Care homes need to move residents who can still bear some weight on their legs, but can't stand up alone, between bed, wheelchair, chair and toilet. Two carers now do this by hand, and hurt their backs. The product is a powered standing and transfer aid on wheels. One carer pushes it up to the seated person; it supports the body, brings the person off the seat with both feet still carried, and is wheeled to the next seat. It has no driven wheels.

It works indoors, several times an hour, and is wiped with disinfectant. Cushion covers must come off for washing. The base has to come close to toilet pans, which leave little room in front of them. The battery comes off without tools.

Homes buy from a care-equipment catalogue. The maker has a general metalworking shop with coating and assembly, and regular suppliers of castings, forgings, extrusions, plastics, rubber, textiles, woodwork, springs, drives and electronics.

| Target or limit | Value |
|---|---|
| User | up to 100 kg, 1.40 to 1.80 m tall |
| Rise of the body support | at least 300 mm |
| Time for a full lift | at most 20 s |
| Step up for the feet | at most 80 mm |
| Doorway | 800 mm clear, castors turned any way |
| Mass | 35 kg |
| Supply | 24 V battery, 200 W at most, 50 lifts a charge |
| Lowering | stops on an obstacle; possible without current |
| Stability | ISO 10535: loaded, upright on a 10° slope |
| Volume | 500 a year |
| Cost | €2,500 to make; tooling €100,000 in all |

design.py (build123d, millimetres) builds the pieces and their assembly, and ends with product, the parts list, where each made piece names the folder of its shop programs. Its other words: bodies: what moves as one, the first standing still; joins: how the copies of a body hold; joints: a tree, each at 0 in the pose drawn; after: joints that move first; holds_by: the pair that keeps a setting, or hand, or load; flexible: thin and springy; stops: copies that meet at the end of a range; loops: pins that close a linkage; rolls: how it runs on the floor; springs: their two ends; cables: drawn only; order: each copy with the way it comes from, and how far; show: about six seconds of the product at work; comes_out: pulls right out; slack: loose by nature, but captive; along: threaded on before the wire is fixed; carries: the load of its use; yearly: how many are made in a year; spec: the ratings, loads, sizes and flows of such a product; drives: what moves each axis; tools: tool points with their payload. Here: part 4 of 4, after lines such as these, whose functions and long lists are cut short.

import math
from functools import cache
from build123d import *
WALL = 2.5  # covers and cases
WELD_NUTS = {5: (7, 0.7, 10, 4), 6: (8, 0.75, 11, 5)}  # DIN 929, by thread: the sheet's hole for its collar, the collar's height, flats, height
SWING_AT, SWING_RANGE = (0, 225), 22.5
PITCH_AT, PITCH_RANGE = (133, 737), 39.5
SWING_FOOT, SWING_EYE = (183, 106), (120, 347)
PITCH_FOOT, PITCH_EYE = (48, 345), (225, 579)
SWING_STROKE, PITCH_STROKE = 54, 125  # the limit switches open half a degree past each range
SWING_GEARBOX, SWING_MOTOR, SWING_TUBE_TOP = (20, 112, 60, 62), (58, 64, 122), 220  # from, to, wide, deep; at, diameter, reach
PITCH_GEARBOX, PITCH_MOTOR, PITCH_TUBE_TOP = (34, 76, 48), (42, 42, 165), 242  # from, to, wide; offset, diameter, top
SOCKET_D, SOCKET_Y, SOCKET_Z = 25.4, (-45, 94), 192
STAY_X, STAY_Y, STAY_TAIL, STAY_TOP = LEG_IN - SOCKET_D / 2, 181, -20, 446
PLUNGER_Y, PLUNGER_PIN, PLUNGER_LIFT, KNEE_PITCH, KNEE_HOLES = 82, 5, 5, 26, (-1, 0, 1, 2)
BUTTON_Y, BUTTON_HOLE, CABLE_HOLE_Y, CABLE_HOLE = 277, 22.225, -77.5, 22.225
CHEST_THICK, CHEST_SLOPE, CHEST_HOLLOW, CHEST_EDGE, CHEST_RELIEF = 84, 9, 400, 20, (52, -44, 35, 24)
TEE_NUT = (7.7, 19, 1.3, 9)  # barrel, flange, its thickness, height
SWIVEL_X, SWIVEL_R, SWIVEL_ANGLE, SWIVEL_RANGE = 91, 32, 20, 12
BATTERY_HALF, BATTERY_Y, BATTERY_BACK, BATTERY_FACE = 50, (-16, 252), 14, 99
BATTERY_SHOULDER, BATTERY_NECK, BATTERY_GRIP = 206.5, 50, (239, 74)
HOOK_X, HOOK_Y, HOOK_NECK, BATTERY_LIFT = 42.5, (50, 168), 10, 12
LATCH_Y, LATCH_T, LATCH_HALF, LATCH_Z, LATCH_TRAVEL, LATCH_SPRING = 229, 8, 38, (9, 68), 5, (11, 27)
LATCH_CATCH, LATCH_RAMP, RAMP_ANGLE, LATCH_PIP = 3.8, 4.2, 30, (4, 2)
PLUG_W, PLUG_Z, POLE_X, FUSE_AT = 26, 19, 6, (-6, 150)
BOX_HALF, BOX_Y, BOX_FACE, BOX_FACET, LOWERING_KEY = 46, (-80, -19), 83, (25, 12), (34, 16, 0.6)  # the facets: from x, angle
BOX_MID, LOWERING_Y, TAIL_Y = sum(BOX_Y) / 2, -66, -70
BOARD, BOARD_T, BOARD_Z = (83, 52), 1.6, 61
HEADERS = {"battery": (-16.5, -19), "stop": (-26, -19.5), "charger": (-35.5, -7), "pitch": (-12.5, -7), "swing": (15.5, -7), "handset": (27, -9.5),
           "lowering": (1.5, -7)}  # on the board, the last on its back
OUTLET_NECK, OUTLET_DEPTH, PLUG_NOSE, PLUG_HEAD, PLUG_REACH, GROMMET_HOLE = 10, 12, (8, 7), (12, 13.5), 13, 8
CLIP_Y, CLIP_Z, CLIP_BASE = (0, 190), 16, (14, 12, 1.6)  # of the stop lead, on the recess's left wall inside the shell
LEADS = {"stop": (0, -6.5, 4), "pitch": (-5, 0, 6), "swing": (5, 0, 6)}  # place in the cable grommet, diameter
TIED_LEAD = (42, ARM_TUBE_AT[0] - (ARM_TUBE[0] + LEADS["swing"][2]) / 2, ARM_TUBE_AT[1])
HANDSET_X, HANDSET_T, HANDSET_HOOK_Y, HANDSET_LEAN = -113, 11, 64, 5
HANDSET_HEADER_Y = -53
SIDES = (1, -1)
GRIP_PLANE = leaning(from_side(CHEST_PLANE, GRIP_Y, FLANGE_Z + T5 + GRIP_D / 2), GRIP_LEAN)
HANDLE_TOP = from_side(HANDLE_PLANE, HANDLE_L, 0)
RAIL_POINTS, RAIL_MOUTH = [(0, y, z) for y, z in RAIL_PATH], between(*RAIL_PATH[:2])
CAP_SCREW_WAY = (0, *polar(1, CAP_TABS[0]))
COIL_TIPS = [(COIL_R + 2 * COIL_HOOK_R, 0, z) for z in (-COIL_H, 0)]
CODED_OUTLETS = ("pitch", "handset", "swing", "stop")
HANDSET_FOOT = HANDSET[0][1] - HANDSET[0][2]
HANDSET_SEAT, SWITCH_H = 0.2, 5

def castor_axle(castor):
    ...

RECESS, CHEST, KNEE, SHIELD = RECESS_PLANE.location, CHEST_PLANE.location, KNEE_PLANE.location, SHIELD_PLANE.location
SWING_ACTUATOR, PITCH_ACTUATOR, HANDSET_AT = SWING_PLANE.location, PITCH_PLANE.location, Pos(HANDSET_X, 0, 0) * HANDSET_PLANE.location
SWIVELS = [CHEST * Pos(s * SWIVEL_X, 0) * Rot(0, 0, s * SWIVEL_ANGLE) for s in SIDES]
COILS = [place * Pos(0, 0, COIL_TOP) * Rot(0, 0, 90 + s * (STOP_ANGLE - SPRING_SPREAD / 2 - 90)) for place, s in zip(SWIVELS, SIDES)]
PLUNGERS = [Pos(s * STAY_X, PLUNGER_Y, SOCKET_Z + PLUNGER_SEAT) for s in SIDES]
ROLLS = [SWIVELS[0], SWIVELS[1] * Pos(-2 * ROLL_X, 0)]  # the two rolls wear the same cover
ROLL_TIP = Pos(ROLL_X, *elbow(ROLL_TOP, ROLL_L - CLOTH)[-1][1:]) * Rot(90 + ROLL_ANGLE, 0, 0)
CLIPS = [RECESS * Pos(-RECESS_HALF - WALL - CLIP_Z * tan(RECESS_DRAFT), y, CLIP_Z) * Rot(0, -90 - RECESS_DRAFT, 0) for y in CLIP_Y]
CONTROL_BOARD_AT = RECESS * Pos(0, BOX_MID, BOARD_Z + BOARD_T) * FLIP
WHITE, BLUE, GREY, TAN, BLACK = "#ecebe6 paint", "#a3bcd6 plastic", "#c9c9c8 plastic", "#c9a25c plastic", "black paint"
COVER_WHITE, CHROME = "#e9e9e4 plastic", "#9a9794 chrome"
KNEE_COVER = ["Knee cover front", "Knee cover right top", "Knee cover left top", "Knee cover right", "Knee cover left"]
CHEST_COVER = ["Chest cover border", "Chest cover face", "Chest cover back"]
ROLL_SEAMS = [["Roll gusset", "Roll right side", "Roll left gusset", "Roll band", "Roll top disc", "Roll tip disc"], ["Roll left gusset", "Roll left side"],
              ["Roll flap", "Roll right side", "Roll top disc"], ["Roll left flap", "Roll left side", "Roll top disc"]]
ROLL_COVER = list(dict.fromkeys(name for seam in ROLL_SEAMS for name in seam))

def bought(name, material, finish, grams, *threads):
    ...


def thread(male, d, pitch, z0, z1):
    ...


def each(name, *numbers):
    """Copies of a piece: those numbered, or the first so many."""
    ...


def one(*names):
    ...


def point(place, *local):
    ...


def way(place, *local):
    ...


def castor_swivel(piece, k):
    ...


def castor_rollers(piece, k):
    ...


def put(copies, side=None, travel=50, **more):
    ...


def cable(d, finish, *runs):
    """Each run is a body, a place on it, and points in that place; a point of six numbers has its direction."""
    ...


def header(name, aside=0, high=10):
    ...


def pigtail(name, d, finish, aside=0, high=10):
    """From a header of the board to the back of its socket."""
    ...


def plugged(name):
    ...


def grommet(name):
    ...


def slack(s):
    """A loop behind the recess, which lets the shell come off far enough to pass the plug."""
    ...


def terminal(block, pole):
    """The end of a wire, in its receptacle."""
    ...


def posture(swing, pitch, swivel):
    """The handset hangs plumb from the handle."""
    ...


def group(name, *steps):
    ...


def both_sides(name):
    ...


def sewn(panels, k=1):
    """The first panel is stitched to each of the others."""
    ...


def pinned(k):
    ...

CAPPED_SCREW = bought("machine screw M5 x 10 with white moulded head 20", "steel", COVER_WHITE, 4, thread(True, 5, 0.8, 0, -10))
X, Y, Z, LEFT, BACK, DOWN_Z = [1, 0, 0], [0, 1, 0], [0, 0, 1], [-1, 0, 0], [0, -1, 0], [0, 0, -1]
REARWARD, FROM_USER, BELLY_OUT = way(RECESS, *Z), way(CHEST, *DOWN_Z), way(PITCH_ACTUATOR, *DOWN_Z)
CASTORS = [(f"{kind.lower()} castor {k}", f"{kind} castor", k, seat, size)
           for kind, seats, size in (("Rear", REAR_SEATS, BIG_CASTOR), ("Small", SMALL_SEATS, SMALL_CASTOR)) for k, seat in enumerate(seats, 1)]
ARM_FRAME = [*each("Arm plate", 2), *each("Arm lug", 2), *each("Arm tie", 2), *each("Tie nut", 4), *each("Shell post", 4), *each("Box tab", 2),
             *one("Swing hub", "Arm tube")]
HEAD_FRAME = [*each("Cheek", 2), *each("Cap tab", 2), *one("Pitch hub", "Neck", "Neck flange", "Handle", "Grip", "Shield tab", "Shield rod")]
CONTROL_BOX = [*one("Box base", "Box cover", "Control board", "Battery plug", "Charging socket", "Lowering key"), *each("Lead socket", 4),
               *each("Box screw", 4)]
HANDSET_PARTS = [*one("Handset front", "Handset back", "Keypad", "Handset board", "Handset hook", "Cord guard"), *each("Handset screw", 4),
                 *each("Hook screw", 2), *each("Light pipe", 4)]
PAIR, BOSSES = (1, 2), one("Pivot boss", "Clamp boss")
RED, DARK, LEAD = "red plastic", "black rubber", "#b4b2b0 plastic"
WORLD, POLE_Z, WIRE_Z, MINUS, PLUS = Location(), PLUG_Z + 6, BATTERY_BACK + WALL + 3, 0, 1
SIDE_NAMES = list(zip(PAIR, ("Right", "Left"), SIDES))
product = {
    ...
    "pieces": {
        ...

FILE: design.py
        "Pin clip": {**bought("shaft circlip DIN 471 10 x 1, groove 9.6 x 1.1", "spring steel", "blackened steel", 0.4), "flexible": True},
        "Thrust washer": bought("composite thrust washer 16 x 30 x 1.5", "steel", "bronze", 5.5),
        "Friction washer": bought("thrust washer 34 x 46 x 1", "acetal (POM)", "black plastic", 1),
        "Nut cap": bought("ribbed push-on cap for M12 nut and washer", "TPE", COVER_WHITE, 4),
        "Tube plug": bought("ribbed tube plug 22.2 x 1.6", "TPE", COVER_WHITE, 2),
        "Cable tie": {**bought("cable tie 4.8 x 160", "PA6", "black plastic", 1), "flexible": True},
        "Tie nut": bought("hexagon weld nut DIN 929 M5", "steel", "steel", 2, thread(False, 5, 0.8, -WELD_NUTS[5][1], WELD_NUTS[5][3])),
        "Weld nut": bought("hexagon weld nut DIN 929 M6", "steel", "steel", 3, thread(False, 6, 1, -WELD_NUTS[6][1], WELD_NUTS[6][3])),
        "Pad nut": bought("tee nut M6 x 9, four prongs", "steel", "zinc steel", 3.8, thread(False, 6, 1, TEE_NUT[2] - TEE_NUT[3], TEE_NUT[2])),
        "Shell screw": CAPPED_SCREW,
        "Shield screw": CAPPED_SCREW,
        "Washer": {"bought": "ISO7089 M12"},
        "Nut": {"bought": "ISO7040 M12"},
        "Swivel washer": bought("large washer ISO 7093 M8, 24 x 2", "steel", "zinc steel", 6.2),
        "Swivel screw": {"bought": "ISO7380 M8x16"},
        "Swivel nut": {"bought": "ISO4035 M24x1.5", "finish": "blackened steel"},
        "Stop pin": bought("hardened dowel pin ISO 8734 6 m6 x 32", "steel", "blackened steel", 7.1),
        "Spring pin": {"bought": "ISO2338 6x24", "finish": "blackened steel"},
        **{name: {"bought": "ISO7380 M4x8"} for name in ("Shield front screw", "Cap screw")},
        "Pivot cover screw": {"bought": "ISO7380 M3x6"},
        **{name: {"bought": "ISO7380 M4x12"} for name in ("Belly screw", "Lower ear screw", "Keeper screw")},
        "Rail screw": {"bought": "ISO7380 M5x12"},
        "Ear screw": {"bought": "ISO7380 M5x16"},
        "Knee screw": {"bought": "ISO7380 M6x12"},
        "Pad screw": {"bought": "ISO7380 M6x20", "finish": "blackened steel"},
        "Pinch screw": {"bought": "ISO4762 M4x25"},
        "Flange screw": {"bought": "ISO4762 M6x12"},
        "Box screw": {"bought": "TAPPING 2.9x13"},
        "Battery screw": {"bought": "TAPPING 2.9x9.5"},
        **{name: {"bought": "TAPPING 2.2x9.5"} for name in ("Handset screw", "Hook screw")},
    },
    "bodies": {
        "base": one("Outrigger"),
        "arm": [*ARM_FRAME, *CONTROL_BOX, *one("Shell", "Pitch shaft", "Battery rail", "Stop button", "Button nut"), *each("Swing bush", 2), "Cable tie-1",
                *one("Cable grommet", "Plug keeper"), *each("Lead plug", 4), *each("Lead clip", 2), *each("Lower ear screw", 2), *each("Keeper screw", 2),
                *each("Shell screw", 4), *each("Circlip", 2), *each("Actuator pin", 2, 3), *each("Pin clip", 2, 3), *each("Rail screw", 2),
                *each("Ear screw", 2)],
        "head": [*HEAD_FRAME, *one("Shield", "Shield front screw", "Cap", "Carrier", "Chest plate", "Chest board", "Chest pad", *CHEST_COVER),
                 *(copy for name in ("Pitch bush", "Tube plug", "Shield screw", "Cap screw", "Swivel stud", "Thrust washer", "Friction washer", "Swivel washer",
                                     "Swivel screw", "Swivel nut", "Stop pin", "Return spring") for copy in each(name, 2)),
                 "Actuator pin-4", "Pin clip-4", *each("Flange screw", 4), *each("Pad nut", 3), *each("Pad screw", 3)],
        "swing actuator": one("Swing actuator case"),
        "swing rod": one("Swing actuator rod"),
        "pitch actuator": one("Pitch actuator case"),
        "pitch rod": [*one("Pitch actuator rod", "Belly cover", "Belly clamp", "Belly shoe", "Pinch screw"), *each("Belly screw", 3)],
        **{f"{side.lower()} support": [f"{side} roll-1", *(f"{name}-{k}" for name in ("Strap", "Core", "Swivel hub", "Swivel bush", "Spring pin", *ROLL_COVER))]
           for k, side, _ in SIDE_NAMES},
        "knee carrier": [*each("Knee stay", 2), *each("Stay bracket", 2), *one("Knee plate", "Knee pad", *KNEE_COVER), *each("Weld nut", 4),
                         *each("Knee screw", 4), *each("Knee cover bottom", 2)],
        **{f"{side.lower()} plunger": [f"Plunger pin-{k}"] for k, side, _ in SIDE_NAMES},
        "battery": [*one("Battery base", "Battery cover", "Fuse holder", "Battery socket", "Latch spring"), *each("Battery block", 2),
                    *each("Receptacle", 4), *each("Cell pad", 2), *each("Battery screw", 4)],
        "latch": one("Latch"),
        "handset": HANDSET_PARTS,
        **{body: castor_swivel(piece, k) for body, piece, k, _, _ in CASTORS},
        **{f"{body} wheels": castor_rollers(piece, k) for body, piece, k, _, _ in CASTORS},
    },
    "joins": [
        *[[a, b, "weld"] for k, side, _ in SIDE_NAMES for a, b in (
            (f"{side} leg-1", f"Base rail-{k}"), (f"{side} leg-1", f"{side} shelf-1"), (f"{side} leg-1", BOSSES[k - 1]),
            (f"{side} leg-1", f"Knee socket-{k}"), (f"Rail cap-{k}", f"Base rail-{k}"), (f"Rail cap-{k}", "Toe plate-1"), (f"Strap-{k}", f"Swivel hub-{k}"),
            (f"{side} shelf-1", f"Base rail-{k}"), (f"Base rail-{k}", "Cross tube-1"), (f"Base rail-{k}", "Outrigger-1"), (f"Base rail-{k}", "Toe plate-1"),
            (f"Castor bush-{k}", "Outrigger-1"), (f"Castor bush-{k + 2}", "Toe plate-1"), (f"Knee socket-{k}", f"Plunger boss-{k}"),
            (f"Base lug-{k}", "Outrigger-1"), (f"Knee stay-{k}", f"Stay bracket-{k}"), (f"Strap-{k}", f"Core-{k}"),
            (f"Rail plug-{k}", f"Base rail-{k}"), (f"Box tab-{k}", f"Arm plate-{k}"),
            *((f"Arm plate-{k}", other) for other in ("Swing hub-1", "Arm tube-1", "Arm tie-1", "Arm tie-2")),
            *((f"Arm lug-{k}", other) for other in ("Swing hub-1", "Arm tube-1")),
            *((f"Cheek-{k}", other) for other in ("Pitch hub-1", "Neck-1", "Handle-1", "Shield rod-1", "Shield tab-1", "Cap tab-1", "Cap tab-2")))],
        *[[*one(a, b), "weld"] for a, b in (("Cross tube", "Outrigger"), ("Deck", "Outrigger"), ("Deck", "Toe plate"), ("Neck", "Neck flange"),
                                ("Grip", "Neck flange"))],
        *[[f"{a}-{k}", b, "press"] for k in PAIR for a, b in (("Swing bush", "Swing hub-1"), ("Pitch bush", "Pitch hub-1"), ("Tube plug", "Grip-1"),
                                ("Stop pin", "Carrier-1"))],
        *[[f"{a}-{k}", f"{b}-{k}", "press"] for k in PAIR for a, b in (("Swivel bush", "Swivel hub"), ("Spring pin", "Strap"))],
        *[[a, b, "press"] for k in range(1, 5) for a, b in (
            (f"Nut cap-{k}", f"Nut-{k}"), (f"Lead plug-{k}", f"Lead socket-{k}"), (f"Receptacle-{k}", f"Battery block-{(k + 1) // 2}"))],
        *[[nut, "Chest board-1", "press"] for nut in each("Pad nut", 3)],
        # Footplate, keypad, lowering key, cell pads, lead clips and fuse holder are stuck on with adhesive tape
        *[[*one(a, b), "glue"] for a, b in (("Footplate", "Deck"), ("Footplate", "Outrigger"), ("Footplate", "Toe plate"), ("Lowering key", "Box cover"),
                                ("Keypad", "Handset front"), ("Fuse holder", "Battery base"))],
        *[join for k in PAIR for join in ([f"Cell pad-{k}", f"Battery block-{k}", "glue"], [f"Lead clip-{k}", "Shell-1", "glue"])],
        # Sealant shuts the handset: round each light pipe, and in the step between the halves
        *[[copy, "Handset front-1", "glue"] for copy in (*each("Light pipe", 4), "Handset back-1")],
        *[[f"Knee cover bottom-{k}", other, "sew"] for k, side, _ in SIDE_NAMES for other in one("Knee cover front", f"Knee cover {side.lower()}")],
        *sewn(KNEE_COVER), *sewn(CHEST_COVER), *[join for k in PAIR for panels in ROLL_SEAMS for join in sewn(panels, k)],
        *[[f"{side} roll-1", f"Core-{k}", "overmould"] for k, side, _ in SIDE_NAMES],
        *[[a, b, "weld"] for k in range(1, 5) for a, b in (
            (f"Weld nut-{k}", "Knee plate-1"), (f"Tie nut-{k}", f"Arm tie-{(k + 1) // 2}"), (f"Shell post-{k}", f"Arm plate-{(k + 1) // 2}"))],
        [*one("Cable tie", "Arm tube"), "tie"],
        [*one("Knee pad", "Knee plate"), "overmould"],
        [*one("Chest pad", "Chest board"), "overmould"],
        [*one("Cable grommet", "Shell"), "press"],  # squeezed into the floor's hole, and held by its two lips
        [*one("Belly clamp", "Pitch actuator rod"), "clamp"],
        # Circlips are spread with pliers and let into their grooves
        *[[f"Pin clip-{k}", f"Actuator pin-{k}", "snap"] for k in range(1, 5)],
        *[[f"Circlip-{k}", "Pitch shaft-1", "snap"] for k in PAIR],
    ],
    "joints": [
        {"name": "swing", "type": "hinge", "on": "base", "moves": "arm", "at": [0, *SWING_AT], "axis": X, "range": [0, SWING_RANGE]},
        {"name": "pitch", "type": "hinge", "on": "arm", "moves": "head", "at": [0, *PITCH_AT], "axis": X, "range": [0, PITCH_RANGE],
         "after": {"handset": -PITCH_RANGE}},
        {"name": "swing foot", "type": "hinge", "on": "base", "moves": "swing actuator", "at": [0, *SWING_FOOT], "axis": X},
        {"name": "swing stroke", "type": "slide", "on": "swing actuator", "moves": "swing rod", "at": [0, *SWING_EYE], "axis": way(SWING_ACTUATOR, *Y),
         "range": [0, SWING_STROKE]},
        {"name": "pitch foot", "type": "hinge", "on": "arm", "moves": "pitch actuator", "at": [0, *PITCH_FOOT], "axis": X},
        {"name": "pitch stroke", "type": "slide", "on": "pitch actuator", "moves": "pitch rod", "at": [0, *PITCH_EYE], "axis": way(PITCH_ACTUATOR, *Y),
         "range": [0, PITCH_STROKE]},
        *[{"name": f"{side.lower()} swivel", "type": "hinge", "on": "head", "moves": f"{side.lower()} support", "at": point(SWIVELS[k - 1], 0, 0, 0),
           "axis": way(CHEST, 0, 0, -s), "range": [0, SWIVEL_RANGE], "holds_by": "load"} for k, side, s in SIDE_NAMES],
        *[{"name": f"{side.lower()} plunger", "type": "slide", "on": "base", "moves": f"{side.lower()} plunger", "at": point(PLUNGERS[k - 1], 0, 0, 0),
           "axis": Z,
           "range": [0, PLUNGER_LIFT]} for k, side, _ in SIDE_NAMES],
        {"name": "knee", "type": "slide", "on": "base", "moves": "knee carrier", "at": [STAY_X, PLUNGER_Y, SOCKET_Z], "axis": Y,
         "range": [-KNEE_HOLES[-1] * KNEE_PITCH, -KNEE_HOLES[0] * KNEE_PITCH], "after": {"right plunger": PLUNGER_LIFT, "left plunger": PLUNGER_LIFT},
         "holds_by": one("Plunger pin", "Knee stay"), "comes_out": True},
        {"name": "battery", "type": "slide", "on": "arm", "moves": "battery", "at": point(RECESS, 0, HOOK_Y[0], BATTERY_BACK), "axis": way(RECESS, *Y),
         "range": [0, BATTERY_LIFT], "after": {"latch": LATCH_TRAVEL}, "holds_by": one("Latch", "Battery rail")},
        {"name": "latch", "type": "slide", "on": "battery", "moves": "latch", "at": point(RECESS, 0, LATCH_Y, BATTERY_NECK), "axis": way(RECESS, *Z),
         "range": [0, LATCH_TRAVEL]},
        # The handset hangs on an open hook, and is lifted off the handle for use; the hinge is only its swinging there
        {"name": "handset", "type": "hinge", "on": "head", "moves": "handset", "at": [HANDSET_X, *HANDLE_TOP], "axis": X, "slack": True, "holds_by": "hand"},
        *[{"name": body, "type": "hinge", "on": "base", "moves": body, "at": point(seat, 0, 0, 0), "axis": Z} for body, _, _, seat, _ in CASTORS],
        *[{"name": f"{body} wheels", "type": "hinge", "on": body, "moves": f"{body} wheels", "at": point(seat, *castor_axle(size)), "axis": X} for body, _, _,
          seat, size in CASTORS],
    ],
    "loops": [{"between": ["swing rod", "arm"], "at": [0, *SWING_EYE], "axis": X}, {"between": ["pitch rod", "head"], "at": [0, *PITCH_EYE], "axis": X}],
    "stops": [{"joint": f"{side.lower()} swivel", "at": at, "between": [f"Strap-{k}", f"Stop pin-{k}"]} for k, side, _ in SIDE_NAMES
              for at in (0, SWIVEL_RANGE)],
    "springs": [{"copy": "Latch spring-1", "from": ["latch", point(RECESS, 0, LATCH_Y, LATCH_SPRING[1] + 0.1)],
                 "to": ["battery", point(RECESS, 0, LATCH_Y, BATTERY_NECK - WALL)]},
                *[{"copy": f"Return spring-{k}", "from": ["head", point(COILS[k - 1], *COIL_TIPS[s > 0])],
                   "to": [f"{side.lower()} support", point(COILS[k - 1], *COIL_TIPS[s < 0])]} for k, side, s in SIDE_NAMES]],
    "rolls": {"along": Y, "wheels": [[f"{body} wheels", *castor_rollers(piece, k)[1:]] for body, piece, k, _, _ in CASTORS]},
    "drives": [
        {"joint": "swing", "by": one("Swing actuator case", "Swing actuator rod"), "rated": 720, "peak": 880, "speed": 2.1, "brake": True},
        {"joint": "pitch", "by": one("Pitch actuator case", "Pitch actuator rod"), "rated": 670, "peak": 730, "speed": 3, "brake": True},
    ],
    "tools": [{"on": "Chest pad-1", "at": point(CHEST, 0, -40, -CHEST_THICK), "payload_kg": 100}],
    # Supply: two 12 V blocks in series, the 10 A fuse in the link between them, the pack's shrouded socket and the box's plug, to J1 of the control board.
    # 24 V, 8 A, motor rail: from J1 through the stop button (J2, stop lead), which is the main switch too: pressed, it cuts the drives and the logic.
    #   Pitch motor: 5 A fuse F2, bridge driver U4, the rest contacts of relay K1, J4, pitch lead. Swing motor: F3, U5, K2, J3, swing lead.
    #   The drivers have their own dead time and short-circuit trip, and start and stop each motor softly by PWM. One that fails blows only its own fuse.
    #   Overload: 100 kg take 2.5 A. The controller stops a lift at the current of 125 kg in the pose that it reads, 3 A at most; the drivers
    #   themselves pass no more than 3.3 A (R1, R2), which is 145 kg. The screws lock themselves: no brake coil.
    #   Coming down, a switch in each actuator opens its motor's circuit when the rod pulls, whoever drives it: the pad then presses with its own
    #   weight and 45 N at most.
    #   Emergency lowering: the key on the box (J7) pulls in K1 and K2. They take both motors off the drivers, and then draw them in from this rail
    #   through F4 and R3, without handset, controller, drivers or logic rail. With no current at all, each actuator is let down with a hexagon key.
    # 5 V, 50 mA, logic rail: from the motor rail through F1 and U3, to the controller U2, the buzzer, the potentiometer in each actuator (J3, J4),
    #   which gives its position without homing, and the handset's keys and lamps (J5, ten-core handset lead). Idle, U2 sleeps with lamps and
    #   potentiometers off, and the board takes 0.1 mA; under 22 V it only lowers. The limit switches lie in the motor circuit, inside the actuators.
    # 29 V, 0.3 A, charging: from the socket under the box through J6 and D1 to the battery.
    "cables": [
        cable(2, RED, ("battery", RECESS, (-POLE_X, BATTERY_Y[0] + 13, POLE_Z, *Y), (-20, 76, WIRE_Z, *Y), terminal(0, PLUS))),
        cable(2, RED, ("battery", RECESS, (FUSE_AT[0] + 8, FUSE_AT[1] - 12, WIRE_Z + 2, *BACK), (20, 108, WIRE_Z, *BACK), terminal(0, MINUS))),
        cable(2, RED, ("battery", RECESS, (FUSE_AT[0], FUSE_AT[1] + 12, WIRE_Z + 2, *Y), (-22, 190, WIRE_Z, *Y), terminal(1, PLUS))),
        cable(2, DARK, ("battery", RECESS, (POLE_X, BATTERY_Y[0] + 13, POLE_Z, *Y), (0, 70, POLE_Z, *Y), (0, 108, POLE_Z + 3, *Y), (18, 140, POLE_Z + 2, *Y),
                        (22, 190, WIRE_Z, *Y), terminal(1, MINUS))),
        *[cable(2, colour, header("battery", s * 2), ("arm", RECESS, (-13 + s * 3, -42 - s * 3, 30), (s * POLE_X, BOX_Y[1] - 12, POLE_Z, *Y)))
          for s, colour in zip(SIDES, (DARK, RED))],
        *[pigtail("charger", 1.4, colour, s * 1.25, 7) for s, colour in zip(SIDES, (DARK, RED))],
        *[pigtail(name, 3.5, DARK) for name in CODED_OUTLETS],
        # The key's flat tail, 5 wide, passes the cover's slot and lies in a fold, which lets it be locked in J7 with the cover off; drawn round
        cable(0.4, GREY, ("arm", CONTROL_BOARD_AT, (HEADERS["lowering"][0], HEADERS["lowering"][1] - 2, -1.2, *BACK)),
              ("arm", RECESS, (1, BOX_Y[1] - 5, BOX_FACE - 12, *Z), (0, BOX_Y[1] - 14, BOX_FACE - 5, *BACK), (0, TAIL_Y + 6, BOX_FACE - 7, *BACK),
               (0, TAIL_Y, BOX_FACE - LOWERING_KEY[2], *Z))),
        # The stop lead is laid in the shell on the bench, beside the recess and behind nothing of the frame: it comes on and off with the shell.
        cable(4, DARK, plugged("stop"), grommet("stop"), ("arm", RECESS, (0, -66, -17), (-12, -52, -11), (-40, -48, -11), (-60, -42, -3)),
              *[("arm", clip, (0, 0, CLIP_BASE[2] + LEADS["stop"][2] / 2, *Y)) for clip in CLIPS],
              ("arm", RECESS, (-60, 232, 8), (-56, 248, -14), (-32, 252, -38), (-8, BUTTON_Y - 13, -48), (0, BUTTON_Y, -30, *Z))),
        cable(6, DARK, plugged("pitch"), grommet("pitch"), slack(-1), ("arm", RECESS, (-56, -14, -33)),
              ("pitch actuator", PITCH_ACTUATOR, (-PITCH_MOTOR[0], 55, PITCH_GEARBOX[2] / 2, *DOWN_Z))),
        cable(6, DARK, plugged("swing"), grommet("swing"), slack(1), ("arm", RECESS, (56, -50, -31)),
              ("arm", WORLD, (46, 2, 356), (*TIED_LEAD, *DOWN_Z), (42, -28, 270), (38, -36, 205), (20, -14, 150)),
              ("swing actuator", SWING_ACTUATOR, (0, SWING_MOTOR[0], SWING_MOTOR[2], *DOWN_Z))),
        # Between box and handset this lead hangs free: its points on base and arm only give its drape
        cable(5, LEAD, plugged("handset"), ("arm", WORLD, (2, -92, 378), (-2, -126, 360), (-24, -136, 303), (-64, -130, 228)),
              ("base", WORLD, (-99, -115, 163), (-120, -104, 185), (-118, -84, 245)), ("arm", WORLD, (-110, -20, 400), (-112, 40, 570)),
              ("handset", HANDSET_AT, (0, HANDSET_FOOT - 30, 0, *Y), (0, HANDSET_FOOT + 8, 0, *Y), (0, HANDSET_HEADER_Y - 4, HANDSET_SEAT + BOARD_T + 2, *Y))),
    ],
    # Each weldment is coated before its bushes, plugs and bought parts go in. The cushions are moulded round their inserts, not slid on.
    # Each cover is sewn inside out and pulled on whole; hook and loop shuts its last seam, so that it comes off for washing.
    # Machine screws without a lock nut are set in thread locker. The steps can't say these
    "order": [
        # Base
        put(one("Outrigger")), put(each("Base rail", 2), DOWN_Z, 250), put(each("Rail plug", 2), way(RAIL_MOUTH.location, *BACK), 10),
        put(one("Cross tube"), Y, 340),
        put(one("Toe plate"), Z), put(each("Rail cap", 2), Y), put(one("Deck"), Z), put(each("Base lug", 2), Z), put(each("Castor bush", 4), DOWN_Z),
        *[step for k, side, s in SIDE_NAMES for step in (
            group(f"{side.lower()} leg", put([f"{side} leg-1"]), put([f"{side} shelf-1"], [-s, 0, 0]), put([BOSSES[k - 1]], [-s, 0, 0]),
                  put([f"Knee socket-{k}"], Y, 150), put([f"Plunger boss-{k}"], Z, 10)),
            put([f"@{side.lower()} leg"], BACK, 200))],
        *[put([f"{piece} stem-{k}", *castor_swivel(piece, k), *castor_rollers(piece, k)], DOWN_Z) for _, piece, k, _, _ in CASTORS],
        put(each("Washer", 3, 4), Z), put(each("Nut", 3, 4), Z), put(each("Nut cap", 3, 4), Z), put(one("Footplate"), Z, 110),
        *[step for k, side, s in SIDE_NAMES for step in (
            put([f"{side} pivot cover-1"], [-s, 0, 0], 70), put(each("Pivot cover screw", 2 * k - 1, 2 * k), [-s, 0, 0], 20),
            put([f"Shim-{k}"], [-s, 0, 0], 20))],
        # Arm
        group("arm frame", put(one("Swing hub")), put(one("Arm lug"), X, 120), put(["Arm lug-2"], LEFT, 120), put(one("Arm tube"), X, 200),
              put(one("Arm plate"), X), put(each("Arm tie", 2), LEFT), put(["Arm plate-2"], LEFT),
              put(each("Tie nut", 4), way(RECESS, *DOWN_Z), 120), put(each("Shell post", 1, 2), X), put(each("Shell post", 3, 4), LEFT),
              put(each("Box tab", 2), REARWARD, 80),
              *both_sides("Swing bush"), put(one("Cable tie"), in_place="tied"),
              put(one("Pitch actuator case", "Pitch actuator rod"), way(PITCH_ACTUATOR, *Y), 400), *pinned(3),
              put(one("Belly clamp"), way(PITCH_ACTUATOR, *Y), 70), put(one("Pinch screw"), X, 25)),
        put(["@arm frame"], Z, 200), put(one("Swing shaft"), X, 340), *both_sides("Washer"), *both_sides("Nut"), *both_sides("Nut cap"),
        put(one("Swing actuator case", "Swing actuator rod"), way(SWING_ACTUATOR, *DOWN_Z), 220), *pinned(1), *pinned(2),
        # Head
        group("head frame", put(one("Neck")), put(one("Cheek"), X), put(["Cheek-2"], LEFT), put(one("Pitch hub"), X, 150),
              put(one("Shield rod"), X, 200), put(one("Neck flange"), FROM_USER), put(one("Grip"), way(CHEST, *Z), 10),
              put(one("Handle"), Z, 200), put(each("Cap tab", 2), Z), put(one("Shield tab"), way(SHIELD, *DOWN_Z)),
              *both_sides("Pitch bush"), put(each("Tube plug", 2), way(GRIP_PLANE.location, *Y), 20)),
        put(["@head frame"], way(PITCH_ACTUATOR, *Y), 200), put(one("Pitch shaft"), X, 180), *both_sides("Circlip"), *pinned(4),
        put(one("Belly shoe"), BELLY_OUT),
        put(one("Belly cover"), path=[way(PITCH_ACTUATOR, 0, 0, -90), [0, 100, 0], way(PITCH_ACTUATOR, 0, 0, -120), [0, 200, 0]]),
        put(each("Belly screw", 3), BELLY_OUT),
        # Body support
        *[group(f"{side.lower()} support", put([f"Strap-{k}"]), put([f"Swivel hub-{k}"], FROM_USER), put([f"Core-{k}"], way(roll, -s, 0, 0)),
                put([f"Swivel bush-{k}"], FROM_USER, 30), put([f"{side} roll-1"], way(roll, s, 0, 0), 120),
                *[put([f"Roll {half}-{k}"], way(roll * ROLL_TIP, *Z), 450) for half in ("gusset", "left gusset")],
                put([f"Roll right side-{k}"], way(roll, *X), 60), put([f"Roll left side-{k}"], way(roll, *LEFT), 60),
                *[put([f"Roll {half}-{k}"], way(roll, *Y)) for half in ("flap", "left flap")], put([f"Roll band-{k}"], way(roll, *Z)),
                put([f"Roll top disc-{k}"], way(roll, *Y)), put([f"Roll tip disc-{k}"], way(roll * ROLL_TIP, *Z)),
                put([f"Spring pin-{k}"], way(CHEST, *Z), 30))
          for (k, side, s), roll in zip(SIDE_NAMES, ROLLS)],
        group("chest pad", put(one("Chest board")), put(each("Pad nut", 3), FROM_USER), put(one("Chest pad"), FROM_USER),
              put(one("Chest cover border"), way(CHEST, *Z)), put(one("Chest cover face"), FROM_USER, 100), put(one("Chest cover back"), way(CHEST, *Z))),
        group("carrier", put(one("Carrier")), put(each("Stop pin", 2), way(CHEST, *Z)), put(each("Swivel stud", 2), FROM_USER),
              put(each("Swivel nut", 2), way(CHEST, *Z)), put(each("Friction washer", 2), FROM_USER),
              put(["@right support"], FROM_USER), put(["@left support"], FROM_USER), put(each("Return spring", 2), FROM_USER, 30),
              put(each("Thrust washer", 2), FROM_USER, 10), put(each("Swivel washer", 2), FROM_USER, 10), put(each("Swivel screw", 2), FROM_USER, 25),
              put(one("Chest plate"), FROM_USER), put(["@chest pad"], FROM_USER, 150), put(each("Pad screw", 3), way(CHEST, *Z))),
        put(["@carrier"], FROM_USER), put(each("Flange screw", 4), way(CHEST, *Z)),
        # Covers and control box
        put(one("Shield"), path=[[0, 0, -30], way(SHIELD, 0, 0, -200)]),
        *both_sides("Shield screw"), put(one("Shield front screw"), way(SHIELD, *DOWN_Z)),
        group("shell", put(one("Shell")), put(one("Stop button"), REARWARD), put(one("Button nut"), way(RECESS, *DOWN_Z)),
              put(each("Lead clip", 2), path=[[-4, 0, 0], way(RECESS, 0, 0, -150)])),
        put(["@shell"], REARWARD, 260), put(each("Shell screw", 1, 2), X), put(each("Shell screw", 3, 4), LEFT),
        put(one("Cap"), path=[[0, -10, 20], [0, 0, 45], [0, 10, 25]]), put(each("Cap screw", 2), list(CAP_SCREW_WAY)), put(one("Cable grommet"), REARWARD, 20),
        group("box cover", put(one("Box cover")), put(one("Lowering key"), REARWARD)),
        group("control box", put(one("Box base")), put([*one("Battery plug", "Charging socket"), *each("Lead socket", 4)], REARWARD),
              put(one("Control board"), REARWARD), put(["@box cover"], REARWARD), put(each("Box screw", 4), way(RECESS, *DOWN_Z), 80)),
        put(one("Battery rail"), REARWARD, 120), put(each("Rail screw", 2), REARWARD, 120),
        put(["@control box"], REARWARD, 120), put(each("Ear screw", 2), REARWARD, 120), put(each("Lower ear screw", 2), REARWARD, 120),
        put(each("Lead plug", 4), path=[way(RECESS, 0, -PLUG_NOSE[1] - 2.5, 0), way(RECESS, 0, 0, 120)]),

        put(one("Plug keeper"), REARWARD, 120), put(each("Keeper screw", 2), REARWARD, 120),
        # Knee carrier
        *[group(f"{side.lower()} stay", put([f"Knee stay-{k}"]), put([f"Stay bracket-{k}"], [-s, 0, 0])) for k, side, s in SIDE_NAMES],
        group("knee carrier", put(one("Knee plate")), put(each("Weld nut", 4), way(KNEE, *DOWN_Z)), put(one("Knee pad"), way(KNEE, *Y), 200),
              put(one("Knee cover front"), way(KNEE, *BACK), 200), put(one("Knee cover right top", "Knee cover left top"), way(KNEE, *Y)),
              put(one("Knee cover right", "Knee cover left"), way(KNEE, *Z)), put(each("Knee cover bottom", 2), way(KNEE, *BACK)),
              put(["@right stay"], way(KNEE, *Z)), put(["@left stay"], way(KNEE, *Z)), put(each("Knee screw", 4), way(KNEE, *Z))),
        put(each("Knee liner", 2), Y, 150), put(["@knee carrier"], Y, 130), *[put([f"Plunger body-{k}", f"Plunger pin-{k}"], Z) for k in PAIR],
        # Battery and handset
        *[group(f"block {k}", put([f"Battery block-{k}"]), put(each("Receptacle", 2 * k - 1, 2 * k), way(RECESS, *DOWN_Z), 10),
                put([f"Cell pad-{k}"], REARWARD, 10)) for k in PAIR],
        group("battery", put(one("Battery base")), put(one("Fuse holder", "Battery socket"), REARWARD), *[put([f"@block {k}"], REARWARD, 80) for k in PAIR],
              put(one("Latch"), REARWARD), put(one("Latch spring"), path=[way(RECESS, 0, 0, LATCH_PIP[1] + 0.1), way(RECESS, 0, 50, 0)]),
              put(one("Battery cover"), REARWARD, 80), put(each("Battery screw", 4), way(RECESS, *DOWN_Z), 80)),
        put(["@battery"], path=[way(RECESS, 0, BATTERY_LIFT, 0), way(RECESS, 0, 0, 120)], aside={"Latch-1": way(RECESS, 0, 0, LATCH_TRAVEL)}),
        group("handset", put(one("Handset front")), put(one("Keypad"), way(HANDSET_AT, *Z)), put(each("Light pipe", 4), way(HANDSET_AT, *Z), 15),
              *[put(copies, way(HANDSET_AT, *DOWN_Z)) for copies in (
                  one("Handset board", "Cord guard"), one("Handset back"), each("Handset screw", 4), one("Handset hook"), each("Hook screw", 2))]),
        put(["@handset"], path=[way(HANDSET_AT, 0, 47, 0), way(HANDSET_AT, 0, 0, 100)]),
    ],
    "show": [{"move": posture(16, 8, SWIVEL_RANGE), "seconds": 1.5}, {"move": posture(SWING_RANGE, PITCH_RANGE, SWIVEL_RANGE), "seconds": 2},
             {"move": {"roll": -300}, "seconds": 1.5}, {"move": posture(0, 0, 0), "seconds": 2}],
    "carries": [{"on": one("Chest pad", "Right roll", "Left roll"), "newtons": 1000}, {"on": one("Footplate"), "newtons": 1000}],
    "spec": {"size": [610, None, 880], "grams": 35000, "volts": 24, "watts": 200,
             # On a hinge "newtons" is N mm: the arm's weight and a 100 kg user.
             "work": [{"drive": "swing stroke", "by": "motor", "out": "swing", "travel": SWING_RANGE, "newtons": 540000, "rated": 6000},
                      {"drive": "pitch stroke", "by": "motor", "out": "pitch", "travel": PITCH_RANGE, "newtons": 395000, "rated": 4000}]},
}
